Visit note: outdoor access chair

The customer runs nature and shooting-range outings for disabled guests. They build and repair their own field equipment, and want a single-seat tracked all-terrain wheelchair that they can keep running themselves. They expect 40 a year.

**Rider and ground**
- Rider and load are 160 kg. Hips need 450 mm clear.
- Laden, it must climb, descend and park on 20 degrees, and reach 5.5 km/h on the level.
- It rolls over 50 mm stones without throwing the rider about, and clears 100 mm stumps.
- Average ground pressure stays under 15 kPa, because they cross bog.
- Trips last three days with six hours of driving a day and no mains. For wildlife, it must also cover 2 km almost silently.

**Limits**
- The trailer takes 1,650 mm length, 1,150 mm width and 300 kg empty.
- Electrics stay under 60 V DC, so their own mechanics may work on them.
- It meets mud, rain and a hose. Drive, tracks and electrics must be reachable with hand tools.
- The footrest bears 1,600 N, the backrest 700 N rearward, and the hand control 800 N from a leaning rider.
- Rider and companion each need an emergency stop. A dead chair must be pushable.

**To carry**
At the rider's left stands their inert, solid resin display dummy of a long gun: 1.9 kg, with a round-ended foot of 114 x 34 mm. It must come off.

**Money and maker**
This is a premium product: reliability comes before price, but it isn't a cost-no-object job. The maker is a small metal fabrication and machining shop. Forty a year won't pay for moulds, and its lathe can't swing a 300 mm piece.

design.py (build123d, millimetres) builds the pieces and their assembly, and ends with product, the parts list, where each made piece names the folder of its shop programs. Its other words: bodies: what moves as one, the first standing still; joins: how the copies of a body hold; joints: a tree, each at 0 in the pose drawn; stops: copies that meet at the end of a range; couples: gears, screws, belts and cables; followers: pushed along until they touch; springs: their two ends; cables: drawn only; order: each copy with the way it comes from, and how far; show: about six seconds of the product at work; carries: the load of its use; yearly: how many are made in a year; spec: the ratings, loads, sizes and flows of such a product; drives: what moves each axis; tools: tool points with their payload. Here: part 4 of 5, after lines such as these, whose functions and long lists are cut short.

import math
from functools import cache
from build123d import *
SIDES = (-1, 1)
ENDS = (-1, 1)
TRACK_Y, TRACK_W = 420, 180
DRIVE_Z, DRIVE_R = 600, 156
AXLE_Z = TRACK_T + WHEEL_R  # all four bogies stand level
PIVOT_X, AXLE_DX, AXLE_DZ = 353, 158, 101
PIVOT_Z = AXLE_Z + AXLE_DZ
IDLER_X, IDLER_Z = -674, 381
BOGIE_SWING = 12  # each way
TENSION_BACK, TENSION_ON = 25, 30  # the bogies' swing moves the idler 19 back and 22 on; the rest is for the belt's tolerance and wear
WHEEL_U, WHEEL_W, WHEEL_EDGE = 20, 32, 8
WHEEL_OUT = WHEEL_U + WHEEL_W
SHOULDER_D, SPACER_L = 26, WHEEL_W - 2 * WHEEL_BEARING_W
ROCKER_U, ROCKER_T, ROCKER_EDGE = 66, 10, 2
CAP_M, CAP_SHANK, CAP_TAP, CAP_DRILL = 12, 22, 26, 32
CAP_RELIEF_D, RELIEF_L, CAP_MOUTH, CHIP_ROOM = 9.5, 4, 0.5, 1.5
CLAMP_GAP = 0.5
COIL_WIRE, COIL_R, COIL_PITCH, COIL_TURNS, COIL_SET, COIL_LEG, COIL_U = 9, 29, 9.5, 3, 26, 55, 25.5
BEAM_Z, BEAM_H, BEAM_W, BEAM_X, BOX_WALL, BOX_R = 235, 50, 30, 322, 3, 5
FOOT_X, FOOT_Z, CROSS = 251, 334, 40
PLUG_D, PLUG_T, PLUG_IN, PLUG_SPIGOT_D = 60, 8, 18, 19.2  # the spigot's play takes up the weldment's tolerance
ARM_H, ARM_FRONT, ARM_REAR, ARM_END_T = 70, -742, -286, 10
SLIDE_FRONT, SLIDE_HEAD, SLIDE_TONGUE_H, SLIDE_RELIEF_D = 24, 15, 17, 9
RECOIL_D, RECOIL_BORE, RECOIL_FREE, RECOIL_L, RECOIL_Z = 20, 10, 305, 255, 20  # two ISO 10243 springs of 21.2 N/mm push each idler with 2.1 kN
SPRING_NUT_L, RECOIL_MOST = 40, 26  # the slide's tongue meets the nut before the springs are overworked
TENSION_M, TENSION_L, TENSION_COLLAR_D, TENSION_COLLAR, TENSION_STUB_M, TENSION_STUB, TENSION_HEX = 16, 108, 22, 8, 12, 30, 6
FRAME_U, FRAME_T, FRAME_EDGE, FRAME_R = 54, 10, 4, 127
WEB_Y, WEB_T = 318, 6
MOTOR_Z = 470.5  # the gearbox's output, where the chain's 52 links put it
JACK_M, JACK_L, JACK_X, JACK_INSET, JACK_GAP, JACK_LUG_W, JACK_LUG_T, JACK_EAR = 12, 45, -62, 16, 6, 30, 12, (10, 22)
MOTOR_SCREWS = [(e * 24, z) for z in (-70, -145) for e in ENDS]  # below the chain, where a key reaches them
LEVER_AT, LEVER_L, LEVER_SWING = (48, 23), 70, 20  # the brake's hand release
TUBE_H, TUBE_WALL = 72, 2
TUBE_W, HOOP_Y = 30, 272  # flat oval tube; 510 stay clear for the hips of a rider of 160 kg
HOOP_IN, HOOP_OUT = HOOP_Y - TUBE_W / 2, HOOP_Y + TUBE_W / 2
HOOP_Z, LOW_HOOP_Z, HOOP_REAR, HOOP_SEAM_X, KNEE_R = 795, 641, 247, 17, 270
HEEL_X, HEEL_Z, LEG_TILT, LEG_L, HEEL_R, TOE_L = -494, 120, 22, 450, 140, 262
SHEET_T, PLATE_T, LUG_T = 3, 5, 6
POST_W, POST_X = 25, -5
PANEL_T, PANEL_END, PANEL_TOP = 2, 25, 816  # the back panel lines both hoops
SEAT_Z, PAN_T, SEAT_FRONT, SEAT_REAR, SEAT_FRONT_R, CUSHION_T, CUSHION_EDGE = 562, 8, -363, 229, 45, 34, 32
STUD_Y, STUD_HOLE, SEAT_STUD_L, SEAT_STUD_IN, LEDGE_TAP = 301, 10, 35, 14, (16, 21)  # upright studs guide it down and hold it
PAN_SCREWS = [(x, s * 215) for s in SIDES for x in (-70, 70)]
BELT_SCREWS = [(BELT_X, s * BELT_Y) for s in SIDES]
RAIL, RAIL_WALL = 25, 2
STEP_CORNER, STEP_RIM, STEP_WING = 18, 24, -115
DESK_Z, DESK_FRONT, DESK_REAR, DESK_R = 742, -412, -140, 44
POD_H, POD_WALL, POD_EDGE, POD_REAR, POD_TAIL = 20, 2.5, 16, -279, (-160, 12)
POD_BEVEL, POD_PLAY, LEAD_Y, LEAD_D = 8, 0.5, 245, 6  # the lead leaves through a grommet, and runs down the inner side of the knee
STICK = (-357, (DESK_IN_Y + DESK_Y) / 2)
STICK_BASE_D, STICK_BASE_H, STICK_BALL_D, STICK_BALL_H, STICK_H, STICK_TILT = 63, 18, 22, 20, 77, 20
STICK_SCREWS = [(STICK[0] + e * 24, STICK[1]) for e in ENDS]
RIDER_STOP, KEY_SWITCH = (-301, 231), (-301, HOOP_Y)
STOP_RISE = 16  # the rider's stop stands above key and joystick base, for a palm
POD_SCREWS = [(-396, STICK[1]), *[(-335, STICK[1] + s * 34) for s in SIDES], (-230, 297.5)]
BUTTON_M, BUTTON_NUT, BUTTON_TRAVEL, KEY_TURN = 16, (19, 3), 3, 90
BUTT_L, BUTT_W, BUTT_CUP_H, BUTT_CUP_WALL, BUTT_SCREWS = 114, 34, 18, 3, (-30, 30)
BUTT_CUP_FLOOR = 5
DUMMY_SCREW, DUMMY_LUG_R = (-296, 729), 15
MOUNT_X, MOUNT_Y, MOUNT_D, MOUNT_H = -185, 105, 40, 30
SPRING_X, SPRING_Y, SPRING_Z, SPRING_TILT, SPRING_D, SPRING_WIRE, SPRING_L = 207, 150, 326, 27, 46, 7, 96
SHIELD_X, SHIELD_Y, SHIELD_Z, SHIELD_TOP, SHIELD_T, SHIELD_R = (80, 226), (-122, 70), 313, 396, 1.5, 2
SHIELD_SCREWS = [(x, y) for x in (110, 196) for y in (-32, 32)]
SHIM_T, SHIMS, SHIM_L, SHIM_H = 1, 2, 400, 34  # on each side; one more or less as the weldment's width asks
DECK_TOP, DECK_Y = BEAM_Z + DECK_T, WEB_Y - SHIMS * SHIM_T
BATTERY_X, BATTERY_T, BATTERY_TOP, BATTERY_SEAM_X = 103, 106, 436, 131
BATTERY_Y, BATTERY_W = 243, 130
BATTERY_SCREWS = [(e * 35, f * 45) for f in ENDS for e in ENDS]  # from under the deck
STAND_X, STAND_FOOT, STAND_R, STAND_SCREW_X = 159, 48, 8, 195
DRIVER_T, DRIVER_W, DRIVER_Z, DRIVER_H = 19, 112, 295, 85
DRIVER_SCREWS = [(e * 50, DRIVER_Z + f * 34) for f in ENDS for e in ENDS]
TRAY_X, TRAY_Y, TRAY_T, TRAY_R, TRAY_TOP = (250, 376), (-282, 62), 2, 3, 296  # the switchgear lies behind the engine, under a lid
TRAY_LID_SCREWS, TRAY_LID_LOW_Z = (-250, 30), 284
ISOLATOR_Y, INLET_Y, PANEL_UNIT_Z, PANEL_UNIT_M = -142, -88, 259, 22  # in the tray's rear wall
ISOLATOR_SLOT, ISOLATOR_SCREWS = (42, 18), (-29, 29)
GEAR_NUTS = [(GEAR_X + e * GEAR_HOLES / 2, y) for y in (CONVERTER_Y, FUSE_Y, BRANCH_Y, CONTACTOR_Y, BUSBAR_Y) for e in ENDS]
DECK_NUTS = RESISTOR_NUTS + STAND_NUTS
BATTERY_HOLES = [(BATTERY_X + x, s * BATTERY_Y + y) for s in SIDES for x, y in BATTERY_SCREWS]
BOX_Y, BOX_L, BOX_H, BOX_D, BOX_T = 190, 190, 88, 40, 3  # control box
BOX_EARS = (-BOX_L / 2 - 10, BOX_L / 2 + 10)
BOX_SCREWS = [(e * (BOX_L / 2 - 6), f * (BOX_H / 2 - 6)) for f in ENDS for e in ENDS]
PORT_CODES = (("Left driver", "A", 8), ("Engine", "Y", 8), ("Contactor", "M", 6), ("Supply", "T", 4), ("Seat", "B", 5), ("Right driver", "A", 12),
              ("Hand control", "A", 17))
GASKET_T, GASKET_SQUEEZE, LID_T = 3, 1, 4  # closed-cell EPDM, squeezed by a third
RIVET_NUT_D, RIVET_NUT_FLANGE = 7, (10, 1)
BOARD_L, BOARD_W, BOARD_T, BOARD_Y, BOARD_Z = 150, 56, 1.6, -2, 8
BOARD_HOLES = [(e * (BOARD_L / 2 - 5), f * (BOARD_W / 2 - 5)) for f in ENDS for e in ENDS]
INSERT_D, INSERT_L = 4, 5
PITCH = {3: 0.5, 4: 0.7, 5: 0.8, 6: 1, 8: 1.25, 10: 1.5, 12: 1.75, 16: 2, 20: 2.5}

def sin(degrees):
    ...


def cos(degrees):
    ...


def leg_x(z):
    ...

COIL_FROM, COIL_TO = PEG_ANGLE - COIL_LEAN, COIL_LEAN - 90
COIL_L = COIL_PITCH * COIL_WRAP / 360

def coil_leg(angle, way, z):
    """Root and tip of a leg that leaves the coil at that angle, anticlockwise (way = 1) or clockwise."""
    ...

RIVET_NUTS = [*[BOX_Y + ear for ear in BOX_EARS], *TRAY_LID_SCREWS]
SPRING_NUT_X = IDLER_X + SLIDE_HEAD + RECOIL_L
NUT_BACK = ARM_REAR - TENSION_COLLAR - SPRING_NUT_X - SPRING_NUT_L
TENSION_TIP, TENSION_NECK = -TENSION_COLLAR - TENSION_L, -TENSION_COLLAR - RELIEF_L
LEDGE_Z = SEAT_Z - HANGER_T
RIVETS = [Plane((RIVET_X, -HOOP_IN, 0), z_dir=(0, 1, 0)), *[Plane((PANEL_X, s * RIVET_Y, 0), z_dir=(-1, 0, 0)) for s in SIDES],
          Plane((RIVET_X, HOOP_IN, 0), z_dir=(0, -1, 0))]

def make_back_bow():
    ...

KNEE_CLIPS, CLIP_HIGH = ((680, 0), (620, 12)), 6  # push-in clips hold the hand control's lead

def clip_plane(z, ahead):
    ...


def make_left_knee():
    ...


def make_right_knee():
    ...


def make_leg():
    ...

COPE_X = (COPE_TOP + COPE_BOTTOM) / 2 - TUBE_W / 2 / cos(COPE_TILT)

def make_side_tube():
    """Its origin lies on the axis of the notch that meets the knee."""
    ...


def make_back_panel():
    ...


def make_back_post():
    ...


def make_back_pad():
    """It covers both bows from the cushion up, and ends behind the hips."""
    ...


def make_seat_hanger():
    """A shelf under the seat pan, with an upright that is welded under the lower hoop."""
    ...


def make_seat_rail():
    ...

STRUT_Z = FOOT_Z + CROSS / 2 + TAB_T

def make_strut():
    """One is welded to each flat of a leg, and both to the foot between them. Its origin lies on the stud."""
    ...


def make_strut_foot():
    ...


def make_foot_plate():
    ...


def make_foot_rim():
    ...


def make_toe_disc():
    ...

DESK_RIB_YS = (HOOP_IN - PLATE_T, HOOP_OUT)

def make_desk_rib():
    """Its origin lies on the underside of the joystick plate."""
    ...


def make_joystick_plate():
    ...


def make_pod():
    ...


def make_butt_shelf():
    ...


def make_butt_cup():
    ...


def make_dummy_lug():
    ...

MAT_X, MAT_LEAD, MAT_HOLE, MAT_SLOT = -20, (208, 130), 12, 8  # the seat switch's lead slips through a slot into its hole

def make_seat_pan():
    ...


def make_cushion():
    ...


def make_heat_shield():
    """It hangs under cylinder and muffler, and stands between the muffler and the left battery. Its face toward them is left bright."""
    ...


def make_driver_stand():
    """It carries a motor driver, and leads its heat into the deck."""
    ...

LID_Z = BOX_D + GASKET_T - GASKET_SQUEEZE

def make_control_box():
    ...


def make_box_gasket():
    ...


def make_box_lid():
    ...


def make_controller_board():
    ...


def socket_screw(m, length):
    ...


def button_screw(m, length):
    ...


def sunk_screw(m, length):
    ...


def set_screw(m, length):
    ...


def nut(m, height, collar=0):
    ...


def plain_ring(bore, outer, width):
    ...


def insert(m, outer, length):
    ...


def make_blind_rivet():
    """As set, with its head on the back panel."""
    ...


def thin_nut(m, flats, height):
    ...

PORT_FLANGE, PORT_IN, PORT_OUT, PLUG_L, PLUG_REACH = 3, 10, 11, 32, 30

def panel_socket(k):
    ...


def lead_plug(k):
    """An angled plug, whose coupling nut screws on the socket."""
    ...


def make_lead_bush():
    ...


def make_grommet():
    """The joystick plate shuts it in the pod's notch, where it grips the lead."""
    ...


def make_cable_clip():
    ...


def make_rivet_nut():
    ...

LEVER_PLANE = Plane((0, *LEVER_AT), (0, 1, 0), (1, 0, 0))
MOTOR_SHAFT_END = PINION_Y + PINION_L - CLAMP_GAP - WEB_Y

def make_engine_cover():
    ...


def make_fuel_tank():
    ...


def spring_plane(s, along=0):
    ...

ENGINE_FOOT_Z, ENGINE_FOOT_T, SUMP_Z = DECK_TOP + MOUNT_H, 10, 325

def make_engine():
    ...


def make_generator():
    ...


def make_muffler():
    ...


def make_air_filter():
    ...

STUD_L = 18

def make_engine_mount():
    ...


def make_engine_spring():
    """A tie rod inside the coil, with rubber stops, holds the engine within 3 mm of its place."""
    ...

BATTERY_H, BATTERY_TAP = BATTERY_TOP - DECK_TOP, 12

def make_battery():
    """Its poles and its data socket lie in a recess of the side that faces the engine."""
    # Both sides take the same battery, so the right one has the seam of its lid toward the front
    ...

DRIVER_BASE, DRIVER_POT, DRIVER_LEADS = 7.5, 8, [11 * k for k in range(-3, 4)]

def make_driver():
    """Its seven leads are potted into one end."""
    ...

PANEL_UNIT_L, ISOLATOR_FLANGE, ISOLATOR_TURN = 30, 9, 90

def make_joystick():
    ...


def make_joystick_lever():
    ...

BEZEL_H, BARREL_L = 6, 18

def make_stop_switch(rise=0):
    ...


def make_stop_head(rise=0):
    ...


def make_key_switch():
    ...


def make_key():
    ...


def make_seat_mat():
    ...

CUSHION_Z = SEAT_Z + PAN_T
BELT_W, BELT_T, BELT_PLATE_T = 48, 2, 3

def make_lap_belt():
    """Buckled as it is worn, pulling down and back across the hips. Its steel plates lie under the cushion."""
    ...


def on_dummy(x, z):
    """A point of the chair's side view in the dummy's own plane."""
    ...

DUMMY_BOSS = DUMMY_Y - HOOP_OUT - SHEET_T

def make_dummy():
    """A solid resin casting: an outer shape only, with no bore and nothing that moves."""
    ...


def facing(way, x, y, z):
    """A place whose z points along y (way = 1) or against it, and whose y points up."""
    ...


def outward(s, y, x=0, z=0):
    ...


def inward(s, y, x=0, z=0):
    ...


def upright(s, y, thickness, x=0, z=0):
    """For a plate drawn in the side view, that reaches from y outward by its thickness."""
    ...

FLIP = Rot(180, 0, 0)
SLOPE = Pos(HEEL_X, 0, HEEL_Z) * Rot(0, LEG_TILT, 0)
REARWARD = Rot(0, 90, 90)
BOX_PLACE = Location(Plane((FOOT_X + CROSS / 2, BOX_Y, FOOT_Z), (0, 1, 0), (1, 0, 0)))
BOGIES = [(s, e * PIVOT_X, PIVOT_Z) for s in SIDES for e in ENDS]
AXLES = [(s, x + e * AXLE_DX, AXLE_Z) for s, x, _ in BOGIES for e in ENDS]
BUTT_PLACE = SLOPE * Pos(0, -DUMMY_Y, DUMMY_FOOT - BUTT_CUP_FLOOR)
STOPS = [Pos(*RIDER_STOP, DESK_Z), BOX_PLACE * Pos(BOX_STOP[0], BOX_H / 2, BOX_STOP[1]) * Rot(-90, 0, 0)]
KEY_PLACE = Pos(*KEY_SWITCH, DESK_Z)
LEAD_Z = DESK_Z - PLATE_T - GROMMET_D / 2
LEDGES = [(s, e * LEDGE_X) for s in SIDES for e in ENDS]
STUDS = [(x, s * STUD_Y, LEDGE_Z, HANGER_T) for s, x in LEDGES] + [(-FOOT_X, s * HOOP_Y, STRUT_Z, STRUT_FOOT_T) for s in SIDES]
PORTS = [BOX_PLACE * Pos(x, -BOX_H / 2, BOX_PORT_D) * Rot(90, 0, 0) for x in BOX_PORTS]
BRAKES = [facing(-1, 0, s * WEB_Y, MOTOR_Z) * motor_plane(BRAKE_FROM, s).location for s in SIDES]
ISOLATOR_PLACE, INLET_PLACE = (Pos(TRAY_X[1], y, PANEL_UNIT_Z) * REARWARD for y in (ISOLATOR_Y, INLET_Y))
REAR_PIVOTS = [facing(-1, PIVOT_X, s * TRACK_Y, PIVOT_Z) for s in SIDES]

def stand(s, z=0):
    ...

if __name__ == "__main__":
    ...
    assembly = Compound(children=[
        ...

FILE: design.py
        *[Pos(STAND_X, s * BATTERY_Y, DECK_TOP) * make_driver_stand() for s in SIDES],  # Driver stand
        *[Pos(BATTERY_X, s * BATTERY_Y, DECK_TOP) * Rot(0, 0, 90 - 90 * s) * make_battery() for s in SIDES],  # Battery
        *[Pos(x, y, BEAM_Z) * FLIP * button_screw(6, 12) for x, y in BATTERY_HOLES],  # Battery screw
        *[stand(s, DRIVER_Z) * Rot(0, 0, 90 - 90 * s) * make_driver() for s in SIDES],  # Motor driver
        *[stand(s) * Pos(*at, DRIVER_BASE) * socket_screw(4, 12) for s in SIDES for at in DRIVER_SCREWS],  # Driver screw
        Pos() * make_engine(),  # Engine-1
        Pos() * make_engine_cover(),  # Engine cover-1
        Pos() * make_fuel_tank(),  # Fuel tank-1
        Pos() * make_generator(),  # Generator-1
        Pos() * make_muffler(),  # Muffler-1
        Pos() * make_air_filter(),  # Air filter-1
        Pos(0, 0, SHIELD_Z) * make_heat_shield(),  # Heat shield-1
        *[Pos(*at, SHIELD_Z) * FLIP * button_screw(6, 10) for at in SHIELD_SCREWS],  # Shield screw
        *[Pos(MOUNT_X, s * MOUNT_Y, DECK_TOP) * make_engine_mount() for s in SIDES],  # Engine mount
        *[spring_plane(s).location * make_engine_spring() for s in SIDES],  # Engine spring
        *[Pos(MOUNT_X, s * MOUNT_Y, BEAM_Z) * FLIP * nut(8, 6.8, 2.4) for s in SIDES],  # Mount nut
        *[Pos(MOUNT_X, s * MOUNT_Y, ENGINE_FOOT_Z + ENGINE_FOOT_T) * nut(8, 6.8, 2.4) for s in SIDES],  # Mount nut
        *[spring_plane(s, -LUG_T).location * FLIP * nut(8, 6.8, 2.4) for s in SIDES],  # Mount nut
        BOX_PLACE * make_control_box(),  # Control box-1
        *[Pos(FOOT_X + CROSS / 2, y, FOOT_Z) * REARWARD * make_rivet_nut() for y in RIVET_NUTS],  # Rivet nut
        *[BOX_PLACE * Pos(x, 0, 5) * socket_screw(5, 12) for x in BOX_EARS],  # Box screw
        *[BOX_PLACE * Pos(x, y + BOARD_Y, BOARD_Z) * insert(3, INSERT_D, INSERT_L) for x, y in BOARD_HOLES],  # Insert
        *[BOX_PLACE * Pos(x, y, LID_Z) * insert(3, INSERT_D, INSERT_L) for x, y in BOX_SCREWS],  # Insert
        *[Pos(x, y, DESK_Z - PLATE_T) * insert(3, INSERT_D, INSERT_L) for x, y in POD_SCREWS],  # Insert
        BOX_PLACE * Pos(0, BOARD_Y, BOARD_Z) * make_controller_board(),  # Controller board-1
        *[BOX_PLACE * Pos(x, y + BOARD_Y, BOARD_Z + BOARD_T) * socket_screw(3, 6) for x, y in BOARD_HOLES],  # Board screw
        BOX_PLACE * Pos(0, 0, BOX_D) * make_box_gasket(),  # Box gasket-1
        BOX_PLACE * Pos(0, 0, LID_Z) * make_box_lid(),  # Box lid-1
        *[BOX_PLACE * Pos(x, y, LID_Z + LID_T) * button_screw(3, 10) for x, y in BOX_SCREWS],  # Lid screw
        PORTS[0] * panel_socket(0),  # Left driver socket-1
        PORTS[1] * panel_socket(1),  # Engine socket-1
        PORTS[2] * panel_socket(2),  # Contactor socket-1
        PORTS[3] * panel_socket(3),  # Supply socket-1
        PORTS[4] * panel_socket(4),  # Seat socket-1
        PORTS[5] * panel_socket(5),  # Right driver socket-1
        PORTS[6] * panel_socket(6),  # Hand control socket-1
        *[place * Pos(0, 0, -BOX_T) * FLIP * nut(12, 6) for place in PORTS],  # Socket nut
        PORTS[0] * lead_plug(0),  # Left driver plug-1
        PORTS[1] * lead_plug(1),  # Engine plug-1
        PORTS[2] * lead_plug(2),  # Contactor plug-1
        PORTS[3] * lead_plug(3),  # Supply plug-1
        PORTS[4] * lead_plug(4),  # Seat plug-1
        PORTS[5] * lead_plug(5),  # Right driver plug-1
        PORTS[6] * lead_plug(6),  # Hand control plug-1
        STOPS[0] * make_stop_switch(STOP_RISE),  # Stop switch-1
        STOPS[1] * make_stop_switch(),  # Rear stop switch-1
        STOPS[0] * make_stop_head(STOP_RISE),  # Stop head-1
        STOPS[1] * make_stop_head(),  # Rear stop head-1
        KEY_PLACE * make_key_switch(),  # Key switch-1
        KEY_PLACE * make_key(),  # Key-1
        *[place * Pos(0, 0, -t) * FLIP * Rot(0, 0, 30) * thin_nut(BUTTON_M, *BUTTON_NUT) for place, t in zip((*STOPS, KEY_PLACE), (PLATE_T, BOX_T, PLATE_T))],  # Switch nut
        *[Pos(0, 0, z) * make_back_bow() for z in (HOOP_Z, LOW_HOOP_Z)],  # Back bow
        Pos(0, -HOOP_Y, 0) * make_left_knee(),  # Left knee-1
        Pos(0, HOOP_Y, 0) * make_right_knee(),  # Right knee-1
        *[Pos(COPE_X, s * HOOP_Y, LOW_HOOP_Z) * make_side_tube() for s in SIDES],  # Side tube
        *[SLOPE * Pos(0, s * HOOP_Y, 0) * make_leg() for s in SIDES],  # Leg
        *[SLOPE * Pos(-TOE_L - SHEET_T, s * HOOP_Y, 0) * REARWARD * make_toe_disc() for s in SIDES],  # Toe disc
        SLOPE * Pos(0, 0, TUBE_H / 2) * make_foot_plate(),  # Foot plate-1
        SLOPE * Pos(0, 0, (TUBE_H - STEP_RIM) / 2) * make_foot_rim(),  # Foot rim-1
        *[upright(s, y, SHEET_T, -FOOT_X, STRUT_Z) * make_strut() for s in SIDES for y in (HOOP_IN - SHEET_T, HOOP_OUT)],  # Strut
        *[Pos(-FOOT_X, s * HOOP_Y, STRUT_Z) * make_strut_foot() for s in SIDES],  # Strut foot
        facing(-1, leg_x(SEAT_Z - RAIL / 2), 0, SEAT_Z - RAIL / 2) * make_seat_rail(),  # Seat rail-1
        *[Pos(0, 0, LEDGE_Z) * Rot(0, 0, 90 - 90 * s) * make_seat_hanger() for s in SIDES],  # Seat hanger
        *[outward(s, HOOP_Y, POST_X, (HOOP_Z + LOW_HOOP_Z) / 2) * make_back_post() for s in SIDES],  # Back post
        Pos(0, 0, DESK_Z) * make_joystick_plate(),  # Joystick plate-1
        *[upright(1, y, PLATE_T, 0, DESK_Z - PLATE_T) * make_desk_rib() for y in DESK_RIB_YS],  # Desk rib
        BUTT_PLACE * make_butt_shelf(),  # Butt shelf-1
        upright(-1, HOOP_OUT, SHEET_T, *DUMMY_SCREW) * make_dummy_lug(),  # Dummy lug-1
        *[Pos(0, HOOP_Y) * clip_plane(*at).location * make_cable_clip() for at in KNEE_CLIPS],  # Cable clip
        Pos() * make_back_panel(),  # Back panel-1

        *[Pos(0, 0, z) * seat.offset(PANEL_T).location * make_blind_rivet() for z in (HOOP_Z, LOW_HOOP_Z) for seat in RIVETS],  # Panel rivet
        Pos() * make_back_pad(),  # Back pad-1
        *[Pos(*at, CUSHION_Z + BELT_PLATE_T) * button_screw(6, 16) for at in BELT_SCREWS],  # Belt bolt
        *[Pos(x, y, z + SEAT_STUD_L - SEAT_STUD_IN) * set_screw(8, SEAT_STUD_L) for x, y, z, _ in STUDS],  # Seat stud
        *[Pos(x, y, z + t) * plain_ring(8.4, 16, 1.6) for x, y, z, t in STUDS],  # Seat washer
        *[Pos(x, y, z + t + 1.6) * nut(8, 6.8, 2.4) for x, y, z, t in STUDS],  # Seat nut
        Pos(0, 0, SEAT_Z) * make_seat_pan(),  # Seat pan-1
        Pos(*MAT_LEAD, SEAT_Z) * make_lead_bush(),  # Lead bush-1
        *[Pos(x, y, CUSHION_Z) * sunk_screw(5, 16) for x, y in PAN_SCREWS],  # Pan screw
        Pos(MAT_X, 0, CUSHION_Z) * make_seat_mat(),  # Seat switch-1
        Pos(0, 0, CUSHION_Z) * make_cushion(),  # Cushion-1
        Pos() * make_lap_belt(),  # Lap belt-1
        Pos(*STICK, DESK_Z) * make_joystick(),  # Joystick-1
        Pos(*STICK, DESK_Z + STICK_BALL_H) * make_joystick_lever(),  # Joystick lever-1
        *[Pos(x, y, DESK_Z - PLATE_T) * FLIP * socket_screw(3, 10) for x, y in STICK_SCREWS],  # Joystick screw
        Pos(0, 0, DESK_Z - PLATE_T) * make_pod(),  # Pod-1
        Pos(POD_REAR, LEAD_Y, LEAD_Z) * REARWARD * make_grommet(),  # Grommet-1
        *[Pos(x, y, DESK_Z) * sunk_screw(3, 10) for x, y in POD_SCREWS],  # Pod screw
        BUTT_PLACE * make_butt_cup(),  # Butt cup-1
        *[BUTT_PLACE * Pos(x, 0, BUTT_CUP_FLOOR) * sunk_screw(5, 10) for x in BUTT_SCREWS],  # Cup screw
        BUTT_PLACE * Pos(0, 0, BUTT_CUP_FLOOR) * Rot(90, 0, 0) * make_dummy(),  # Inert dummy-1
        inward(-1, HOOP_OUT, *DUMMY_SCREW) * socket_screw(6, 16),  # Dummy screw-1
    ])


# ---- The product

DARK, WHITE, BLACK = "#4b4f4b paint", "white paint", "#262726 plastic"
STEEL, FRAME_STEEL, SHAFT_STEEL, ALLOY, SHEET_ALLOY = "mild steel S235", "structural steel S355", "steel C45", "aluminium 6061-T6", "aluminium 5052-H32"
TURNING_STEEL = "free-cutting steel 11SMnPb30"


def made(material, finish, *names):
    return {name: {"folder": name.lower().replace(" ", "_").replace("-", "_"), "material": material, "finish": finish} for name in names}


def bought(name, material, finish, grams, *threads, **more):
    return {"bought": name, "material": material, "finish": finish, "grams": grams, **({"threads": list(threads)} if threads else {}), **more}


def thread(m, start, end, male=False, pitch=None):
    return {"male": male, "d": m, "pitch": pitch or PITCH[m], "from": list(start), "to": list(end)}


def axial(m, start, end, male=False, pitch=None):
    return thread(m, (0, 0, start), (0, 0, end), male, pitch)


GEARMOTOR = "brushless motor 48 V 2 kW with bevel-helical gearbox 15:1, encoder, and spring-applied 24 V brake 3 N m with latching hand release and switch"
ENGINE = ("vertical-shaft petrol engine 7 kW with starter-generator 56 V 5 kW, regulator with charge limiter and brake chopper, tank, muffler "
          "and cover")
JOYSTICK = "two-axis Hall joystick 5 V with two opposed outputs an axis, spring centred, IP67"
KEY = "key switch 16 mm 24 V 3 A, off-on-start, with lit ring"
STOP = "emergency stop switch 16 mm 24 V 3 A, latching, normally closed, IP65"
ISOLATOR = "battery isolator 60 V 200 A with early-break auxiliary contact 24 V 10 A, off-on with detents, IP67"
WHEEL_BEARING_NAME, SHAFT_BEARING_NAME = "sealed ball bearing 6204-2RS 20 x 47 x 14", "sealed ball bearing 6207-2RS 35 x 72 x 17"

pieces = {
    **made(FRAME_STEEL, DARK, "Front cross member", "Rear cross member", "End plug", "Side beam", "Beam end", "Cheek", "Pivot boss", "Idler arm", "Arm end",
           "Web", "Seat ledge", "Strut tab", "Stop fork", "Spring peg", "Spring seat", "Jack lug", "Foot plate", "Seat hanger", "Strut", "Strut foot",
           "Joystick plate", "Desk rib", "Butt shelf", "Dummy lug"),
    **made(STEEL, DARK, "Rib wall", "Switchgear tray", "Back bow", "Left knee", "Right knee", "Side tube", "Leg", "Toe disc", "Foot rim", "Seat rail",
           "Back post"),
    **made("spring steel", DARK, "Left-hand spring", "Right-hand spring"),
    **made(SHAFT_STEEL, "zinc steel", "Pivot pin", "Axle", "Idler axle", "Tension screw", "End cap"),
    **made("steel 42CrMo4", "zinc steel", "Drive shaft"),  # quenched and tempered to 650 MPa yield
    **made(SHAFT_STEEL, "#efe6d0 zinc steel", "Cap screw"),
    **made(TURNING_STEEL, "zinc steel", "Bearing spacer", "Rocker spacer", "Spring nut"),
    **made(ALLOY, DARK, "Rocker", "A-frame", "Ring"),
    **made(ALLOY, WHITE, "Drive rim", "Hub disc"),
    **made(ALLOY, "aluminium", "Drive hub", "Bearing cup", "Slide", "Wheel hub", "Idler hub"),
    **made(SHEET_ALLOY, WHITE, "Back panel", "Seat pan"),
    **made(SHEET_ALLOY, "aluminium", "Deck shim"),
    **made(SHEET_ALLOY, DARK, "Deck", "Driver stand", "Tray lid", "Box lid", "Heat shield"),
    **made("PA6", "white plastic", "Road wheel", "Idler wheel", "Tooth ring"),
    **made("acetal (POM)", BLACK, "Dust cap"),
    **made("PA12", "#4b4f4b plastic", "Chain cover", "Chain lid", "Butt cup", "Control box"),
    **made("PA12", BLACK, "Pod", "Slot cover"),
    **made("TPU", "black rubber", "Buffer"),  # 95 Shore A
    **made("foam", "black foam", "Box gasket"),  # closed-cell EPDM
    **made("foam", "white foam", "Cushion", "Back pad"),
    **made("FR4", "green", "Controller board"),
    "Track": bought("endless rubber track belt 180 wide, 68 pitches of 51.84, aramid cord, steel-cored drive lugs", "rubber NR", "#484945 rubber", 18000),
    **{name: bought(kind, "bearing steel 100Cr6", "steel", grams) for name, kind, grams in (
        ("Wheel bearing inner", WHEEL_BEARING_NAME, 45), ("Wheel bearing outer", WHEEL_BEARING_NAME, 65),
        ("Shaft bearing inner", SHAFT_BEARING_NAME, 100), ("Shaft bearing outer", SHAFT_BEARING_NAME, 190))},
    "Pivot bush": bought("flanged sintered bronze bush 25 x 30 x 25", "sintered bronze", "bronze", 45),
    "Shaft seal": bought("radial shaft lip seal 50 x 62 x 7 NBR", "rubber NBR", "black rubber", 14),
    "Bearing cup cover": bought("end cover VK 47 x 4 NBR, steel-reinforced", "rubber NBR", "black rubber", 12),
    "Arm plug": bought("ribbed insert for 70 x 30 x 3 box section", "LDPE", BLACK, 12),
    "Hub ring": bought("circlip of even section for a 56 shaft, 53.5 x 62 x 2", "stainless spring steel 301", "stainless steel", 12, flexible=True),
    "Recoil spring": bought(f"powder-coated die compression spring ISO 10243 extra heavy, 20 x 10, free length {RECOIL_FREE}, 21.2 N/mm", "spring steel",
                            "yellow paint", 340),
    "Cable clip": bought("push-in cable clip for a 6.4 mm hole, open, for a 6 mm lead", "PA6", BLACK, 1),
    "Lead bush": bought("split flanged cable bush for a 12 mm hole, bore 6", "rubber EPDM", "black rubber", 1),
    "Grommet": bought("split cord-grip grommet for an 8 mm hole, bore 6", "rubber EPDM", "black rubber", 1),
    "Cable post": bought("push-in cable stand-off for a 6.4 mm hole, open, 36 high", "PA6", BLACK, 2),
    "Rivet nut": bought("blind rivet nut M5, grip 0.5 to 3", "steel", "zinc steel", 3, axial(5, RIVET_NUT_FLANGE[1], -9), set=True),
    "Panel rivet": bought("blind rivet ISO 15979 4.8 x 10 with dome head", "steel", "zinc steel", 2, set=True),
    "Shaft key": bought("parallel key DIN 6885 A 10 x 8 x 125", SHAFT_STEEL, "steel", 77),
    "Chain wheel": bought("webbed duplex sprocket 08B-2, 45 teeth, hub 60 x 48, bore 35 with two keyways", SHAFT_STEEL, "blackened steel", 2300),
    "Pinion": bought("duplex sprocket 08B-2, 13 hardened teeth, hub 37 x 29, spline ISO 14 6 x 21 x 25", SHAFT_STEEL, "blackened steel", 230),
    "Chain": bought("duplex roller chain 08B-2, 52 links, 37 kN, with oil-filled sintered bushes", "steel", "steel", 890),
    "Pinion washer": bought("shaft end washer 8.4 x 34 x 2", "steel", "zinc steel", 13),
    **{f"{side} gearmotor": bought(GEARMOTOR, "aluminium", "#e6e6e0 paint" if s < 0 else "#3a3c3a paint", 7600,
                                   *[thread(8, (x, y, 0), (x, y, 16 * s)) for x, y in MOTOR_SCREWS]) for side, s in zip(("Left", "Right"), SIDES)},
    "Brake and encoder": bought(GEARMOTOR, "steel", "zinc steel", 900),
    "Brake lever": bought(GEARMOTOR, "steel", "red paint", 90),
    "Gearmotor shaft": bought(GEARMOTOR, "steel", "steel", 500, axial(8, MOTOR_SHAFT_END, MOTOR_SHAFT_END - 18)),
    "Engine": bought(ENGINE, "aluminium", "#3c3e3c paint", 19000,
                     *[thread(8, spring_plane(s, SPRING_L).origin, spring_plane(s, SPRING_L + 16).origin) for s in SIDES],
                     *[thread(6, (*at, SHIELD_Z + SHIELD_T), (*at, SHIELD_Z + SHIELD_T + 12)) for at in SHIELD_SCREWS]),
    "Engine cover": bought(ENGINE, "PP", "#3f423f plastic", 1300),
    "Fuel tank": bought(ENGINE, "HDPE", BLACK, 700),
    "Generator": bought(ENGINE, "aluminium", "#2c2d2c paint", 8500),
    "Muffler": bought(ENGINE, "steel", "#2c2d2c paint", 1500),
    "Air filter": bought(ENGINE, "PP", BLACK, 400),
    "Engine mount": bought("fail-safe rubber mount 40 x 30 with M8 studs, travel 2 mm", "rubber NR", "black rubber", 90, axial(8, 0, 3 - STUD_L, True),
                           axial(8, MOUNT_H, MOUNT_H + STUD_L + 5, True)),
    "Engine spring": bought("captive coil vibration isolator 46 x 96 with M8 studs and stops at 3 mm", "steel", "zinc steel", 380, axial(8, 0, -STUD_L, True),
                            axial(8, SPRING_L, SPRING_L + 13, True)),
    # The case holds 2.7 litres, 141 Wh a litre: 48 cells 26650 (8 in series, 6 side by side) take 1.7 of them
    "Battery": bought("LiFePO4 battery 25.6 V 15 Ah 150 A peak, IP67, with protection circuit, thermistor and data socket", "ABS", "white plastic", 4400,
                      *[thread(6, (*at, 0), (*at, BATTERY_TAP)) for at in BATTERY_SCREWS]),
    "Motor driver": bought("sealed brushless motor driver 48 V 55 A, 120 A peak, with supply current limit, encoder inputs, brake output and potted leads",
                           "aluminium", "#2c2d2c paint", 380),
    "Converter": bought("sealed DC-DC converter 48 V to 24 V 5 A, fused", "aluminium", "#2c2d2c paint", 260),
    "Minus busbar": bought("insulated busbar 250 A with three stud terminals", "PA6-GF30", BLACK, 110),
    "Contactor": bought("sealed DC contactor 200 A, coil 24 V, with mirror contact, precharge relay and 47 ohm resistor", "PA6-GF30", BLACK, 400),
    "Main fuse": bought("bolt-down fuse 125 A 70 V in holder", "PA6-GF30", BLACK, 90),
    "Branch fuses": bought("covered fuse block 70 V with fuses of 100 A, 15 A and 5 A", "PA6-GF30", BLACK, 150),
    "Brake resistor": bought("fan-cooled brake resistor 1.6 ohm, 2 kW continuous, with sealed tubular elements, two IP67 fans 24 V 4 W and thermal switch",
                             "stainless steel 304", "stainless steel", 1700),
    "Isolator": bought(ISOLATOR, "PA6-GF30", BLACK, 140, *[thread(5, (x, 0, -TRAY_T), (x, 0, -TRAY_T - ISOLATOR_FLANGE)) for x in ISOLATOR_SCREWS]),
    "Isolator key": bought(ISOLATOR, "PA6-GF30", "red plastic", 15),
    "Charging socket": bought("three-pole charging socket 60 V 15 A with drive inhibit pin and cap, IP67", "PA6", BLACK, 35,
                              axial(PANEL_UNIT_M, 0, -PANEL_UNIT_L, True, 1.5)),
    "Panel nut": bought("lock nut M22 x 1.5", "brass C360", "chrome", 12, axial(PANEL_UNIT_M, 0, 6, pitch=1.5)),
    **{f"{lead} socket": bought(f"M12 panel socket, {code}-coded, {poles} poles, with wires and latching plug, IP67", "brass C360", "chrome", 16,
                                axial(12, 0, -PORT_IN, True, 1), axial(12, PORT_FLANGE, PORT_OUT, True, 1)) for lead, code, poles in PORT_CODES},
    **{f"{lead} plug": bought(f"angled M12 plug, {code}-coded, {poles} poles, moulded on its lead, IP67", "PA6", BLACK, 15,
                              axial(12, PORT_FLANGE + 1, PORT_OUT, pitch=1)) for lead, code, poles in PORT_CODES},
    "Switch nut": bought("panel nut M16 x 1, 19 across flats", "brass C360", "chrome", 3, axial(BUTTON_M, 0, BUTTON_NUT[1], pitch=1)),
    "Joystick": bought(JOYSTICK, "PA6-GF30", "white plastic", 90, *[thread(3, (x - STICK[0], 0, 0), (x - STICK[0], 0, 7)) for x, _ in STICK_SCREWS]),
    "Joystick lever": bought(JOYSTICK, "steel", "#6b5540 paint", 40),
    "Stop switch": bought(f"raised {STOP}", "PA6", "yellow plastic", 16, axial(BUTTON_M, 0, -BARREL_L, True, 1)),
    "Stop head": bought(f"raised {STOP}", "PA6", "red plastic", 6),
    "Rear stop switch": bought(STOP, "PA6", "yellow plastic", 12, axial(BUTTON_M, 0, -BARREL_L, True, 1)),
    "Rear stop head": bought(STOP, "PA6", "red plastic", 6),
    "Key switch": bought(KEY, "zinc", "chrome", 22, axial(BUTTON_M, 0, -BARREL_L, True, 1)),
    "Key": bought(KEY, "brass C360", "chrome", 8),
    "Seat switch": bought("seat occupancy switch mat 5 V", "PET", BLACK, 30),
    "Lap belt": bought("lap belt 48 mm with buckle and steel anchor plates", "webbing", "black fabric", 420),
    "Inert dummy": bought("inert solid resin display dummy", "resin", "white plastic", 1900,
                          thread(6, (*on_dummy(*DUMMY_SCREW), -DUMMY_BOSS), (*on_dummy(*DUMMY_SCREW), 16 - DUMMY_BOSS))),
    "Stay": {"bought": "ISO2338 12x140", "finish": "stainless steel"},
    "Hub bolt": {"bought": "ISO4017 M10x40", "finish": "blackened steel"},
    "Shaft bolt": {"bought": "ISO4017 M20x30", "finish": "blackened steel"},
    **{name: {"bought": size} for name, size in {
        "Axle set screw": "ISO4026 M8x10", "Tension locknut": "ISO4032 M12", "Cover screw": "ISO4762 M5x40", "Rim screw": "ISO4762 M10x25",
        "Tooth ring bolt": "ISO4762 M8x65", "Tooth ring nut": "ISO7040 M8",
        "Hub nut": "ISO7040 M10", "Motor screw": "ISO7380 M8x20", "Pinion screw": "ISO7380 M8x16", "Deck screw": "ISO7380 M6x12", "Clinch nut": "CLINCH M5",
        "Switchgear screw": "ISO4762 M5x12", "Resistor screw": "ISO4762 M5x12", "Tray lid screw": "ISO7380 M5x10",
        "Stand screw": "ISO4762 M5x12", "Battery screw": "ISO7380 M6x12", "Driver screw": "ISO4762 M4x12", "Mount nut": "ISO7040 M8",
        "Box screw": "ISO4762 M5x12", "Insert": "INSERT M3x5",
        "Board screw": "ISO4762 M3x6", "Lid screw": "ISO7380 M3x10", "Socket nut": "ISO4035 M12x1",
        "Belt bolt": "ISO7380 M6x16", "Seat stud": "ISO4026 M8x35",
        "Seat washer": "ISO7089 M8", "Seat nut": "ISO7040 M8", "Pan screw": "ISO10642 M5x16", "Joystick screw": "ISO4762 M3x10",
        "Pod screw": "ISO10642 M3x10", "Cup screw": "ISO10642 M5x10", "Dummy screw": "ISO4762 M6x16",
        "Jack screw": "ISO4017 M12x45", "Jack locknut": "ISO4032 M12", "Chain lid insert": "INSERT M5x9.5", "Chain lid screw": "ISO4762 M5x16",
        "Bearing cup screw": "ISO4762 M6x16", "Shield screw": "ISO7380 M6x10", "Isolator screw": "ISO7380 M5x10"}.items()},
}
for name, end in (("Axle", ROCKER_U + ROCKER_T), ("Pivot pin", ROCKER_U + ROCKER_T), ("Idler axle", WHEEL_OUT + SPACER_L)):
    pieces[name]["threads"] = [axial(CAP_M, e * (end - CLAMP_GAP), e * (end - CLAMP_GAP - CAP_TAP)) for e in ENDS]
pieces["End plug"]["threads"] = [axial(CAP_M, FRAME_T - CLAMP_GAP, -PLUG_T - PLUG_IN)]
pieces["Seat ledge"]["threads"] = [thread(8, (STUD_Y - WEB_Y, 0, 0), (STUD_Y - WEB_Y, -LEDGE_TAP[0], 0))]
pieces["Jack lug"]["threads"] = [thread(JACK_M, (0, -JACK_INSET, 0), (0, -JACK_INSET, JACK_LUG_T))]
pieces["Cap screw"]["threads"] = [axial(CAP_M, -RELIEF_L, -CAP_SHANK, True)]
pieces["Tension screw"]["threads"] = [axial(TENSION_M, TENSION_NECK, TENSION_TIP, True), axial(TENSION_STUB_M, 6, TENSION_STUB, True)]
pieces["Slide"]["threads"] = [thread(8, (-SLIDE_FRONT, 0, 0), (-SHOULDER_D / 2, 0, 0))]
pieces["Spring nut"]["threads"] = [thread(TENSION_M, (SPRING_NUT_L, 0, 0), (0, 0, 0))]


def of(name, group=0, count=1):
    """The copies of a piece in its group-th group of count."""
    return [f"{name}-{group * count + k + 1}" for k in range(count)]


def one(name, index=0):
    return f"{name}-{index + 1}"


def put(copies, way=None, travel=None, **more):
    return {"put": [copies] if isinstance(copies, str) else copies, **({"from": list(way), "travel": travel} if way else {}), **more}


def group(name, *steps):
    return {"group": name, "steps": list(steps)}


ABOVE, BELOW, AHEAD, BEHIND = (0, 0, 1), (0, 0, -1), (-1, 0, 0), (1, 0, 0)
UP_LEG, TO_TOE = (sin(LEG_TILT), 0, cos(LEG_TILT)), (-cos(LEG_TILT), 0, sin(LEG_TILT))
DOWN_LEG, DOWN_SPRING = tuple(-v for v in UP_LEG), (sin(SPRING_TILT), 0, -cos(SPRING_TILT))
SIDE_NAMES = ("left", "right")
ACROSS = [0, -1, 0]  # a positive turn drives the chair forward

# Every screw that has no lock nut goes in with medium threadlocker
# The tension screw is turned 25 turns on from where the springs touch; they then hold the track at 1.4 kN, and at 0.8 to 1.9 kN over the bogies' swing
bodies, joints, stops, couples, followers, drives, joins, springs = {"chassis": []}, [], [], [], [], [], [], []
welding, running_gear, drive_line, tracks = [], [], [], []


def turning(name, wheel, hub, ring, outer_rings, carrier, at, i):
    """A wheel on a hub with two pressed bearings, which the track turns."""
    bodies[name] = [wheel, hub, ring, *outer_rings]
    joins.extend([[ring, hub, "snap"], *[[hub, other, "press"] for other in (wheel, *outer_rings)]])
    joints.append({"name": name, "type": "hinge", "on": carrier, "moves": name, "at": list(at), "axis": ACROSS})
    couples.append({"follows": name, "drive": f"{SIDE_NAMES[i]} drive", "between": [wheel, one("Drive rim", 2 * i)], "belt": one("Track", i)})


for i, (side, s) in enumerate(zip(SIDE_NAMES, SIDES)):
    out, into, y = (0, s, 0), (0, -s, 0), s * TRACK_Y
    cheeks, bosses, plugs, crosses = of("Cheek", i, 2), of("Pivot boss", i, 2), of("End plug", i, 2), ["Front cross member-1", "Rear cross member-1"]
    beam, arm, web, track, motor = one("Side beam", i), one("Idler arm", i), one("Web", i), one("Track", i), f"{side.title()} gearmotor-1"

    # Chassis: MIG fillet welds in a jig
    forks, ledges, peg = of("Stop fork", i, 2), of("Seat ledge", i, 2), one("Spring peg", i)
    welds = [(c, other) for c in cheeks for other in (beam, arm, peg, *bosses, *crosses)]
    welds += [(web, other) for other in (one("Rib wall", i), one("Jack lug", i), *ledges, *crosses)]
    welds += [(arm, one("Arm end", i)), (one("Strut tab", i), crosses[0]), (one("Spring seat", i), crosses[1]), *zip(plugs, crosses), *zip(forks, crosses)]
    welds += [(beam, end) for end in of("Beam end", i, 2)]
    joins += [[a, b, "weld"] for a, b in welds]
    welding += [
        group(f"{side} arm", put(arm), put(one("Arm end", i), BEHIND, 20)),
        group(f"{side} beam", put(beam), put(one("Beam end", 2 * i), AHEAD, 10), put(one("Beam end", 2 * i + 1), BEHIND, 10)),
        group(f"{side} side frame", put(cheeks[0]), put([f"@{side} beam", f"@{side} arm"], out, 40), put(cheeks[1], out, 20), put([*bosses, peg], out, 130)),
        group(f"{side} web", put(web), put(one("Rib wall", i), out, 20), put([one("Jack lug", i), *ledges], into, 20)),
        put(one("Spring seat", i), ABOVE, 80), put(one("Strut tab", i), ABOVE, 20), put(f"@{side} web", out, 300), put(forks, out, 130),
        put(f"@{side} side frame", out, 120), put(plugs, out, 40)]

    # Bogies
    for k, (end, e) in enumerate(zip(("front", "rear"), ENDS)):
        b, name = 2 * i + k, f"{side} {end} bogie"
        rockers, caps, bushes, pin, buffer = of("Rocker", b, 2), of("Dust cap", b, 2), of("Pivot bush", b, 2), one("Pivot pin", b), one("Buffer", b)
        screws = of("Cap screw", b, 4) + of("Cap screw", len(AXLES) + b, 2)
        bodies[name] = [*rockers, *caps, *screws, pin, buffer]
        joins += [[bush, bosses[k], "press"] for bush in bushes]
        swing = [-BOGIE_SWING, BOGIE_SWING]
        joints.append({"name": name, "type": "hinge", "on": "chassis", "moves": name, "at": [e * PIVOT_X, y, PIVOT_Z], "axis": ACROSS, "range": swing,
                       "holds_by": "load"})
        stops += [{"joint": name, "at": at, "between": [buffer, forks[k]]} for at in swing]
        stay = [one("Stay", i)] * (end == "rear")
        bodies[name] += stay
        for hand, rise in (("Left", 1), ("Right", -1)) if stay else ():
            copy, place = one(f"{hand}-hand spring", i), REAR_PIVOTS[i] * Pos(0, 0, rise * COIL_U)
            tips = [list((place * Pos(coil_leg(*leg)[1])).position) for leg in ((COIL_FROM, 1, 0), (COIL_TO, -1, rise * COIL_L))]
            springs.append({"copy": copy, "from": ["chassis", tips[0]], "to": [name, tips[1]]})
            running_gear.append(put(copy, (0, -rise, 0), 60))
        running_gear += [put(bushes[0], into, 30), put(bushes[1], out, 30), put(pin, out, 150), put(caps[0], into, 25), put(caps[1], out, 25)]
        for w in (2 * b, 2 * b + 1):
            wheel, axle, spacers, inner, outer = one("Road wheel",
                                                     w), one("Axle", w), of("Rocker spacer", w,
                                                                            2), of("Wheel bearing inner", w, 2), of("Wheel bearing outer", w, 2)
            station, in_fork = f"{side} road wheel {w % 4 + 1}", abs(AXLES[w][1]) < PIVOT_X
            bodies[name] += [axle, *spacers, *inner]
            turning(station, wheel, one("Wheel hub", w), one("Hub ring", w), outer, name, (AXLES[w][1], y, AXLE_Z), i)
            joins += [[buffer, spacers[0], "press"]] * in_fork
            running_gear += [
                group(station, put(wheel), put(one("Wheel hub", w), out, 110), put(one("Hub ring", w), into, 10), put([inner[0], outer[0]], into, 20),
                      put(axle, out, 140), put([inner[1], outer[1]], out, 45), put(spacers[0], into, 30), put(spacers[1], out, 30),
                      *[put(buffer, into, 30)] * in_fork),
                put(f"@{station}", path=[[-e * 110, 0, 0]] * in_fork + [[0, 0, -200]])]
        # A pipe on each spring's leg winds it up while the stay goes in
        running_gear += [put(rockers[0], path=[[0, -s * 12, 0], [0, 0, -250]]), *[put(copy, out, 150) for copy in stay], put(rockers[1], out, 30),
                         put(screws[::2], into, 30), put(screws[1::2], out, 30)]

    # Tensioner: the screw drives a nut, and two greased springs stand between the nut and the idler's slide
    # The arm drains through its floor, and is waxed inside
    slide, axle, screw, locknut = one("Slide", i), one("Idler axle", i), one("Tension screw", i), one("Tension locknut", i)
    spring_nut, recoils = one("Spring nut", i), of("Recoil spring", i, 2)
    bodies[f"{side} slide"] = [slide, axle, one("Axle set screw", i), one("Slot cover", i), *recoils]
    bodies[f"{side} spring nut"] = [spring_nut]
    bodies[f"{side} tension screw"] = [screw, locknut]  # the locknut is slackened first, and tightened afterwards
    setting = [-NUT_BACK, RECOIL_MOST]
    joints += [{"name": f"{side} tension", "type": "slide", "on": "chassis", "moves": f"{side} slide", "at": [IDLER_X, y, IDLER_Z], "axis": list(AHEAD),
                "range": [-TENSION_BACK, TENSION_ON]},
               {"name": f"{side} spring nut", "type": "slide", "on": "chassis", "moves": f"{side} spring nut", "at": [SPRING_NUT_X, y, IDLER_Z],
                "axis": list(AHEAD), "range": setting},
               {"name": f"{side} tension screw", "type": "hinge", "on": "chassis", "moves": f"{side} tension screw", "at": [ARM_REAR, y, IDLER_Z],
                "axis": list(BEHIND), "range": [360 * at / PITCH[TENSION_M] for at in setting], "holds_by": [locknut, one("Arm end", i)]}]
    couples.append({"follows": f"{side} spring nut", "drive": f"{side} tension screw", "ratio": PITCH[TENSION_M] / 360, "between": [spring_nut, screw]})
    followers.append({"joint": f"{side} tension", "between": [one("Idler wheel", 2 * i), track], "toward": 1})  # the springs push the idler into the track
    stops += [{"joint": f"{side} tension", "at": at, "between": [axle, arm]} for at in (-TENSION_BACK, TENSION_ON)]
    stops += [{"joint": f"{side} spring nut", "at": at, "between": [spring_nut, other]} for at, other in zip(setting, (screw, slide))]
    springs += [{"copy": copy, "from": [f"{side} slide", [SPRING_NUT_X - RECOIL_L, y, IDLER_Z + e * RECOIL_Z]],
                 "to": [f"{side} spring nut", [SPRING_NUT_X, y, IDLER_Z + e * RECOIL_Z]]} for copy, e in zip(recoils, ENDS)]
    running_gear += [group(f"{side} tensioner", put(spring_nut), put(screw, BEHIND, 60)), put(f"@{side} tensioner", AHEAD, 500), put(locknut, BEHIND, 25),
                     put(recoils, AHEAD, 360), put(slide, AHEAD, 330), put(one("Slot cover", i), ABOVE, 70), put(axle, out, 80),
                     put(one("Axle set screw", i), AHEAD, 70), put(one("Arm plug", i), AHEAD, 25)]
    joins.append([one("Arm plug", i), arm, "press"])
    for j, (end, way, back) in enumerate((("inner", into, out), ("outer", out, into))):
        w, name = 2 * i + j, f"{side} {end} idler"
        wheel, spacers, cap = one("Idler wheel", w), of("Bearing spacer", w, 2), one("Cap screw", 2 * len(AXLES + BOGIES) + w)
        inner, outer = of("Wheel bearing inner", len(AXLES) + w, 2), of("Wheel bearing outer", len(AXLES) + w, 2)
        bodies[f"{side} slide"] += [*inner, *spacers, cap]
        ring = one("Hub ring", len(AXLES) + w)
        turning(name, wheel, one("Idler hub", w), ring, outer, f"{side} slide", (IDLER_X, y + way[1] * (WHEEL_U + WHEEL_W / 2), IDLER_Z), i)
        running_gear += [group(name, put(wheel), put(one("Idler hub", w), way, 40), put(ring, back, 10), put([inner[0], outer[0]], back, 20),
                               put(spacers[0], way, 25), put([inner[1], outer[1]], way, 20)),
                         put(f"@{name}", way, 45), put(spacers[1], way, 10), put(cap, way, 30)]

    # Drive: gearmotor, chain, shaft and drive wheel
    shaft, inner, outer, rims = one("Drive shaft", i), of("Shaft bearing inner", i, 2), of("Shaft bearing outer", i, 2), of("Drive rim", i, 2)
    pinion = [one(name, i) for name in ("Gearmotor shaft", "Pinion", "Pinion washer", "Pinion screw")]
    bodies[f"{side} motor"] = pinion
    keys, brake, lever = of("Shaft key", i, 2), one("Brake and encoder", i), one("Brake lever", i)
    bodies[f"{side} drive wheel"] = [shaft, *inner, *rims, *keys, *[one(name, i) for name in ("Chain wheel", "Drive hub", "Tooth ring", "End cap", "Shaft bolt")],
                                     *of("Rim screw", i, 10), *of("Tooth ring bolt", i, 5), *of("Tooth ring nut", i, 5)]
    # Chain wheel, hub and outer bearing are pressed on against an anvil, which bears on the shaft's inner end through the open bearing cup
    joins += [[shaft, other, "press"] for other in (*inner, one("Chain wheel", i), one("Drive hub", i))] + [[one("Shaft seal", i), one("Hub disc", i), "press"]]
    joins.append([one("Bearing cup cover", i), one("Bearing cup", i), "press"])
    bodies[f"{side} brake lever"] = [lever]
    joints.append({"name": f"{side} brake lever", "type": "hinge", "on": "chassis", "moves": f"{side} brake lever",
                   "at": list((BRAKES[i] * LEVER_PLANE.location).position), "axis": ACROSS, "range": [0, LEVER_SWING], "holds_by": [lever, brake]})
    joints += [{"name": f"{side} drive", "type": "hinge", "on": "chassis", "moves": f"{side} drive wheel", "at": [0, y, DRIVE_Z], "axis": ACROSS},
               {"name": f"{side} motor", "type": "hinge", "on": "chassis", "moves": f"{side} motor", "at": [0, s * WEB_Y, MOTOR_Z], "axis": ACROSS}]
    couples.append({"follows": f"{side} motor", "drive": f"{side} drive", "between": [one("Pinion", i), one("Chain wheel", i)], "belt": one("Chain", i)})
    # 4.8 N m rated and 10.2 N m peak at the motor, times 15 x 45 / 13, at 89 per cent; 5,500 rpm give 105 rpm and 6.5 km/h
    drives.append({"joint": f"{side} drive", "by": [motor, pinion[0]], "rated": 220, "peak": 470, "speed": 630, "brake": True})
    drive_line += [
        put([motor, brake, lever, pinion[0]], into, 180), put(one("Bearing cup", i), into, 30), put(of("Bearing cup screw", i, 4), into, 200),
        put(of("Motor screw", i, 4), out, 50),
        group(f"{side} shaft", put(shaft), put([inner[0], outer[0]], into, 25), put(keys[0], ABOVE, 15), put(keys[1], BELOW, 15)),
        put(f"@{side} shaft", out, 70),
        put([pinion[1], one("Chain wheel", i)], out, 180), put(pinion[2], out, 10), put(pinion[3], out, 20), put(one("Chain", i), in_place="threaded"),
        group(f"{side} jack", put(one("Jack screw", i)), put(one("Jack locknut", i), BELOW, 25)), put(f"@{side} jack", ABOVE, 22),
        group(f"{side} chain lid", put(one("Chain lid", i)), put(of("Chain lid insert", i, 3), into, 15)),
        put(f"@{side} chain lid", path=[[0, s * 39, 0], [0, 0, 20], [0, s * 150, 0]]),
        put(of("Chain lid screw", i, 3), into, 200), put(one("Chain cover", i), out, 180), put(of("Cover screw", i, 4), out, 50),
        group(f"{side} drive wheel", put(one("Drive hub", i)), put(rims[0], into, 50), put(of("Rim screw", 2 * i, 5), into, 30),
              put(one("Tooth ring", i), out, 90), put(rims[1], out, 50),
              put(of("Rim screw", 2 * i + 1, 5), out, 30), put(of("Tooth ring bolt", i, 5), out, 70), put(of("Tooth ring nut", i, 5), into, 20)),
        put(f"@{side} drive wheel", out, 140)]
    tracks.append(put(track, in_place="wound"))  # the endless belt is worked over the wheels from the side, with the slide drawn back
    drive_line += [
        group(f"{side} hub disc", put(one("Hub disc", i)), put(one("Shaft seal", i), into, 15)),
        group(f"{side} outer frame", put(one("A-frame", i)), put(one("Ring", i), out, 20), put([inner[1], outer[1]], out, 25),
              put(f"@{side} hub disc", out, 15), put(of("Hub bolt", i, 10), out, 45), put(of("Hub nut", i, 10), into, 20)),
        put(f"@{side} outer frame", path=[[0, s * 1, 0], [0, s * 80, 0]]), put(of("Cap screw", 14 + i, 2), out, 30), put(one("End cap", i), out, 20),
        put(one("Shaft bolt", i), out, 40), put(one("Bearing cup cover", i), into, 15)]

TRAY = "Switchgear tray-1"
joins.append([TRAY, "Rear cross member-1", "weld"])
welding.append(put(TRAY, BELOW, 30))

# Seat frame: MIG welds in a jig
KNEES, BOWS, SIDE_TUBES, POSTS, DESK_RIBS = ["Left knee-1", "Right knee-1"], of("Back bow", 0, 2), of("Side tube", 0, 2), of("Back post", 0, 2), of("Desk rib", 0, 2)
welds = [(KNEES[1], "Joystick plate-1"), (KNEES[0], "Dummy lug-1"), ("Foot plate-1", "Foot rim-1"), ("Leg-1", "Butt shelf-1")]
welds += [(rib, other) for rib in DESK_RIBS for other in (KNEES[1], "Joystick plate-1")]
for i, (knee, tube, post) in enumerate(zip(KNEES, SIDE_TUBES, POSTS)):
    leg, hanger = one("Leg", i), one("Seat hanger", i)
    welds += [(knee, other) for other in (BOWS[0], leg, tube, post, "Seat rail-1")] + [(tube, other) for other in (BOWS[1], post, hanger)]
    welds += [(hanger, BOWS[1]), (leg, one("Toe disc", i)), (leg, "Foot plate-1")]
    welds += [(strut, other) for strut in of("Strut", i, 2) for other in (leg, one("Strut foot", i))]
joins += [[a, b, "weld"] for a, b in welds]
joins += [[rivet, bow, "stake"] for k, bow in enumerate(BOWS) for rivet in of("Panel rivet", k, len(RIVETS))]
joins += [[clip, KNEES[1], "snap"] for clip in of("Cable clip", 0, len(KNEE_CLIPS))]
CLINCH_NUTS = of("Clinch nut", 0, len(DECK_NUTS + GEAR_NUTS) + len(TRAY_LID_SCREWS))
joins += [[copy, "Deck-1" if k < len(DECK_NUTS) else TRAY, "press"] for k, copy in enumerate(CLINCH_NUTS)]

joins += [[copy, "Control box-1" if k < 8 else "Pod-1", "press"] for k, copy in enumerate(of("Insert", 0, 12))]
joins += [[copy, one("Chain lid", i), "press"] for i in range(2) for copy in of("Chain lid insert", i, 3)]
joins += [[copy, "Rear cross member-1", "stake"] for copy in of("Rivet nut", 0, len(RIVET_NUTS))]
joins += [[copy, "Deck-1", "snap"] for copy in of("Cable post", 0, 2)] + [["Lead bush-1", "Seat pan-1", "press"]]
joins += [["Back pad-1", "Back panel-1", "glue"], ["Seat switch-1", "Seat pan-1", "glue"]]
joins += [["Cushion-1", "Seat pan-1", "glue"]]  # it lies on hook-and-loop tape, and peels off to bare the pan's screws

bodies["joystick"] = ["Joystick lever-1"]
joints.append({"name": "joystick", "type": "ball", "on": "chassis", "moves": "joystick", "at": [*STICK, DESK_Z + STICK_BALL_H], "axis": list(ABOVE),
               "range": [-STICK_TILT, STICK_TILT], "holds_by": ["Joystick lever-1", "Joystick-1"]})
bodies["key"] = ["Key-1"]
joints.append({"name": "key", "type": "hinge", "on": "chassis", "moves": "key", "at": [*KEY_SWITCH, DESK_Z], "axis": list(BELOW), "range": [0, KEY_TURN],
               "holds_by": ["Key-1", "Key switch-1"]})
for name, place, pair in zip(("rider's stop", "helper's stop"), STOPS, (["Stop head-1", "Stop switch-1"], ["Rear stop head-1", "Rear stop switch-1"])):
    bodies[name] = pair[:1]
    joints.append({"name": name, "type": "slide", "on": "chassis", "moves": name, "at": list(place.position), "axis": list(BELOW),
                   "range": [0, BUTTON_TRAVEL], "holds_by": pair})
    stops.append({"joint": name, "at": BUTTON_TRAVEL, "between": pair})
bodies["isolator"] = ["Isolator key-1"]
joints.append({"name": "isolator", "type": "hinge", "on": "chassis", "moves": "isolator", "at": list(ISOLATOR_PLACE.position), "axis": list(BEHIND),
               "range": [0, ISOLATOR_TURN], "holds_by": ["Isolator key-1", "Isolator-1"]})

LEFT, RIGHT = (0, -1, 0), (0, 1, 0)
SOCKETS, PLUGS = ([f"{lead} {half}-1" for lead, *_ in PORT_CODES] for half in ("socket", "plug"))
power = [
    group("deck", put("Deck-1"), put(CLINCH_NUTS[:len(DECK_NUTS)], BELOW, 10), put([*of("Engine mount", 0, 2), *of("Cable post", 0, 2)], ABOVE, 60),
          put(of("Mount nut", 0, 2), BELOW, 20)),
    put("@deck", BELOW, 140), *[put(shim, BELOW, 60) for shim in of("Deck shim", 0, 2 * SHIMS)],
    put(of("Deck screw", 0, 4), RIGHT, 100), put(of("Deck screw", 1, 4), LEFT, 100),
    put("Brake resistor-1", path=[[0, 0, 60], [0, 60, 0], [0, 0, 400]]), put(of("Resistor screw", 0, 2), ABOVE, 70),
    group("engine", put(["Engine-1", "Engine cover-1", "Fuel tank-1", "Generator-1", "Muffler-1", "Air filter-1"]),
          put(of("Engine spring", 0, 2), DOWN_SPRING, 25), put("Heat shield-1", BELOW, 90), put(of("Shield screw", 0, 4), BELOW, 15)),
    put("@engine", ABOVE, 540), put(of("Mount nut", 1, 2), ABOVE, 16), put(of("Mount nut", 2, 2), DOWN_SPRING, 14)]

# Batteries, drivers, switchgear and control box go in last, from behind, and come out the same way, with engine and seat in place
electrics = [
    put(of("Battery", 0, 2), path=[[0, 0, 50], [60, 0, 0], [0, 0, 69], [300, 0, 0]]), put(of("Battery screw", 0, len(BATTERY_HOLES)), BELOW, 20),
    *[group(f"{side} driver", put(one("Driver stand", i)), put(one("Motor driver", i), BEHIND, 20), put(of("Driver screw", i, 4), BEHIND, 20))
      for i, side in enumerate(SIDE_NAMES)],
    *[put(f"@{side} driver", path=[[0, 0, 125], [250, 0, 0]]) for side in SIDE_NAMES],
    put(of("Stand screw", 0, 4), path=[[0, 0, 130], [200, 0, 0]]),
    put(CLINCH_NUTS[len(DECK_NUTS):-2], BELOW, 10), put(CLINCH_NUTS[-2:], path=[[-10, 0, 0], [0, 0, 40]]),
    put("Charging socket-1", BEHIND, 35), put("Panel nut-1", path=[[-40, 0, 0], [0, 0, 60]]),
    put(["Isolator-1", "Isolator key-1"], path=[[-25, 0, 0], [0, 0, 60]]), put(of("Isolator screw", 0, 2), BEHIND, 40),
    put(["Converter-1", "Main fuse-1", "Branch fuses-1", "Contactor-1", "Minus busbar-1"], path=[[0, 0, 6], [2, 0, 0], [0, 0, 60]]),
    put(of("Switchgear screw", 0, len(GEAR_NUTS)), ABOVE, 70),
    put(of("Rivet nut", 0, len(RIVET_NUTS)), BEHIND, 20), put("Tray lid-1", BEHIND, 120), put(of("Tray lid screw", 0, 4), BEHIND, 20),
    group("control box", put("Control box-1"), put(of("Insert", 0, 8), BEHIND, 45), put(SOCKETS, BELOW, 15),
          put(of("Socket nut", 0, 7), path=[[0, 0, 8], [40, 0, 0]]),
          put(["Rear stop switch-1", "Rear stop head-1"], ABOVE, 25), put("Switch nut-2", path=[[0, 0, -16], [40, 0, 0]]),
          put("Controller board-1", path=[[2, 0, 0], [0, 0, -1], [45, 0, 0]]), put(of("Board screw", 0, 4), BEHIND, 45), put("Box gasket-1", BEHIND, 10),
          put("Box lid-1", BEHIND, 10), put(of("Lid screw", 0, 4), BEHIND, 15)),
    put("@control box", BEHIND, 60), put(of("Box screw", 0, 2), BEHIND, 20), put(PLUGS, BELOW, 15)]

seat = [
    group("foot plate", put("Foot plate-1"), put("Foot rim-1", DOWN_LEG, 20)),
    group("lower hoop", put(BOWS[1]), put(SIDE_TUBES, AHEAD, 20), put(of("Seat hanger", 0, 2), BELOW, 20)),
    group("desk", put("Joystick plate-1"), put(DESK_RIBS, BELOW, 20)),
    group("pod", put("Pod-1"), put(of("Insert", 2, 4), ABOVE, 10), put("Grommet-1", ABOVE, 15)),
    group("seat frame", put(BOWS[0]), put(KNEES, AHEAD, 20), put("@lower hoop", BEHIND, 120), put(POSTS, AHEAD, 30), put(of("Leg", 0, 2), DOWN_LEG, 30),
          put(of("Toe disc", 0, 2), TO_TOE, 20), put(["Strut-2", "Strut-3"], LEFT, 20), put(of("Strut foot", 0, 2), BEHIND, 50),
          put(["Strut-1", "Strut-4"], RIGHT, 20),
          put("Seat rail-1", AHEAD, 60), put("@foot plate", TO_TOE, 300), put("@desk", AHEAD, 150), put(["Butt shelf-1", "Dummy lug-1"], LEFT, 40),
          put(of("Cable clip", 0, len(KNEE_CLIPS)), LEFT, 15), put("Back panel-1", ABOVE, 260),
          *[put([one("Panel rivet", k), one("Panel rivet", k + len(RIVETS))], seat.z_dir, 20) for k, seat in enumerate(RIVETS)],
          put("Back pad-1", AHEAD, 120),
          put(["Joystick-1", "Joystick lever-1"], ABOVE, 25), put(["Stop switch-1", "Stop head-1"], ABOVE, 25), put(["Key switch-1", "Key-1"], ABOVE, 25),
          put([*of("Joystick screw", 0, 2), "Switch nut-1", "Switch nut-3"], BELOW, 25),
          put("@pod", path=[[0, 0, -9], [-7, 0, -6], [-10, 0, -10], [0, 120, 0]]), put(of("Pod screw", 0, 4), ABOVE, 15), put("Butt cup-1", UP_LEG, 20),
          put(of("Cup screw", 0, 2), UP_LEG, 25)),
    put(of("Seat stud", 0, len(STUDS)), ABOVE, 25), put("@seat frame", ABOVE, 700),
    put(of("Seat washer", 0, len(LEDGES)), ABOVE, 300), put(of("Seat nut", 0, len(LEDGES)), ABOVE, 300),
    *[put(one(name, len(LEDGES) + i), path=[[0, 0, 28], [0, -s * 120, 0], [-600, 0, 0]]) for i, s in enumerate(SIDES) for name in ("Seat washer", "Seat nut")],
    # The seat switch's lead goes into the pan's slot from behind, and the split bush round it
    group("seat pan", put("Seat pan-1"), put("Lead bush-1", BELOW, 12)), put("@seat pan", path=[[0, 0, 3], [-650, 0, 0]]),
    put(of("Pan screw", 0, 4), ABOVE, 20), put("Lap belt-1", path=[[0, 0, 2], [-700, 0, 0]]), put(of("Belt bolt", 0, 2), ABOVE, 22),
    put("Seat switch-1", path=[[0, 0, 5], [-500, 0, 0]]), put("Cushion-1", AHEAD, 650),
    put("Inert dummy-1", path=[[far * v for v in way] for far, way in ((14, UP_LEG), (3.5, LEFT), (700, UP_LEG))]), put("Dummy screw-1", RIGHT, 20)]
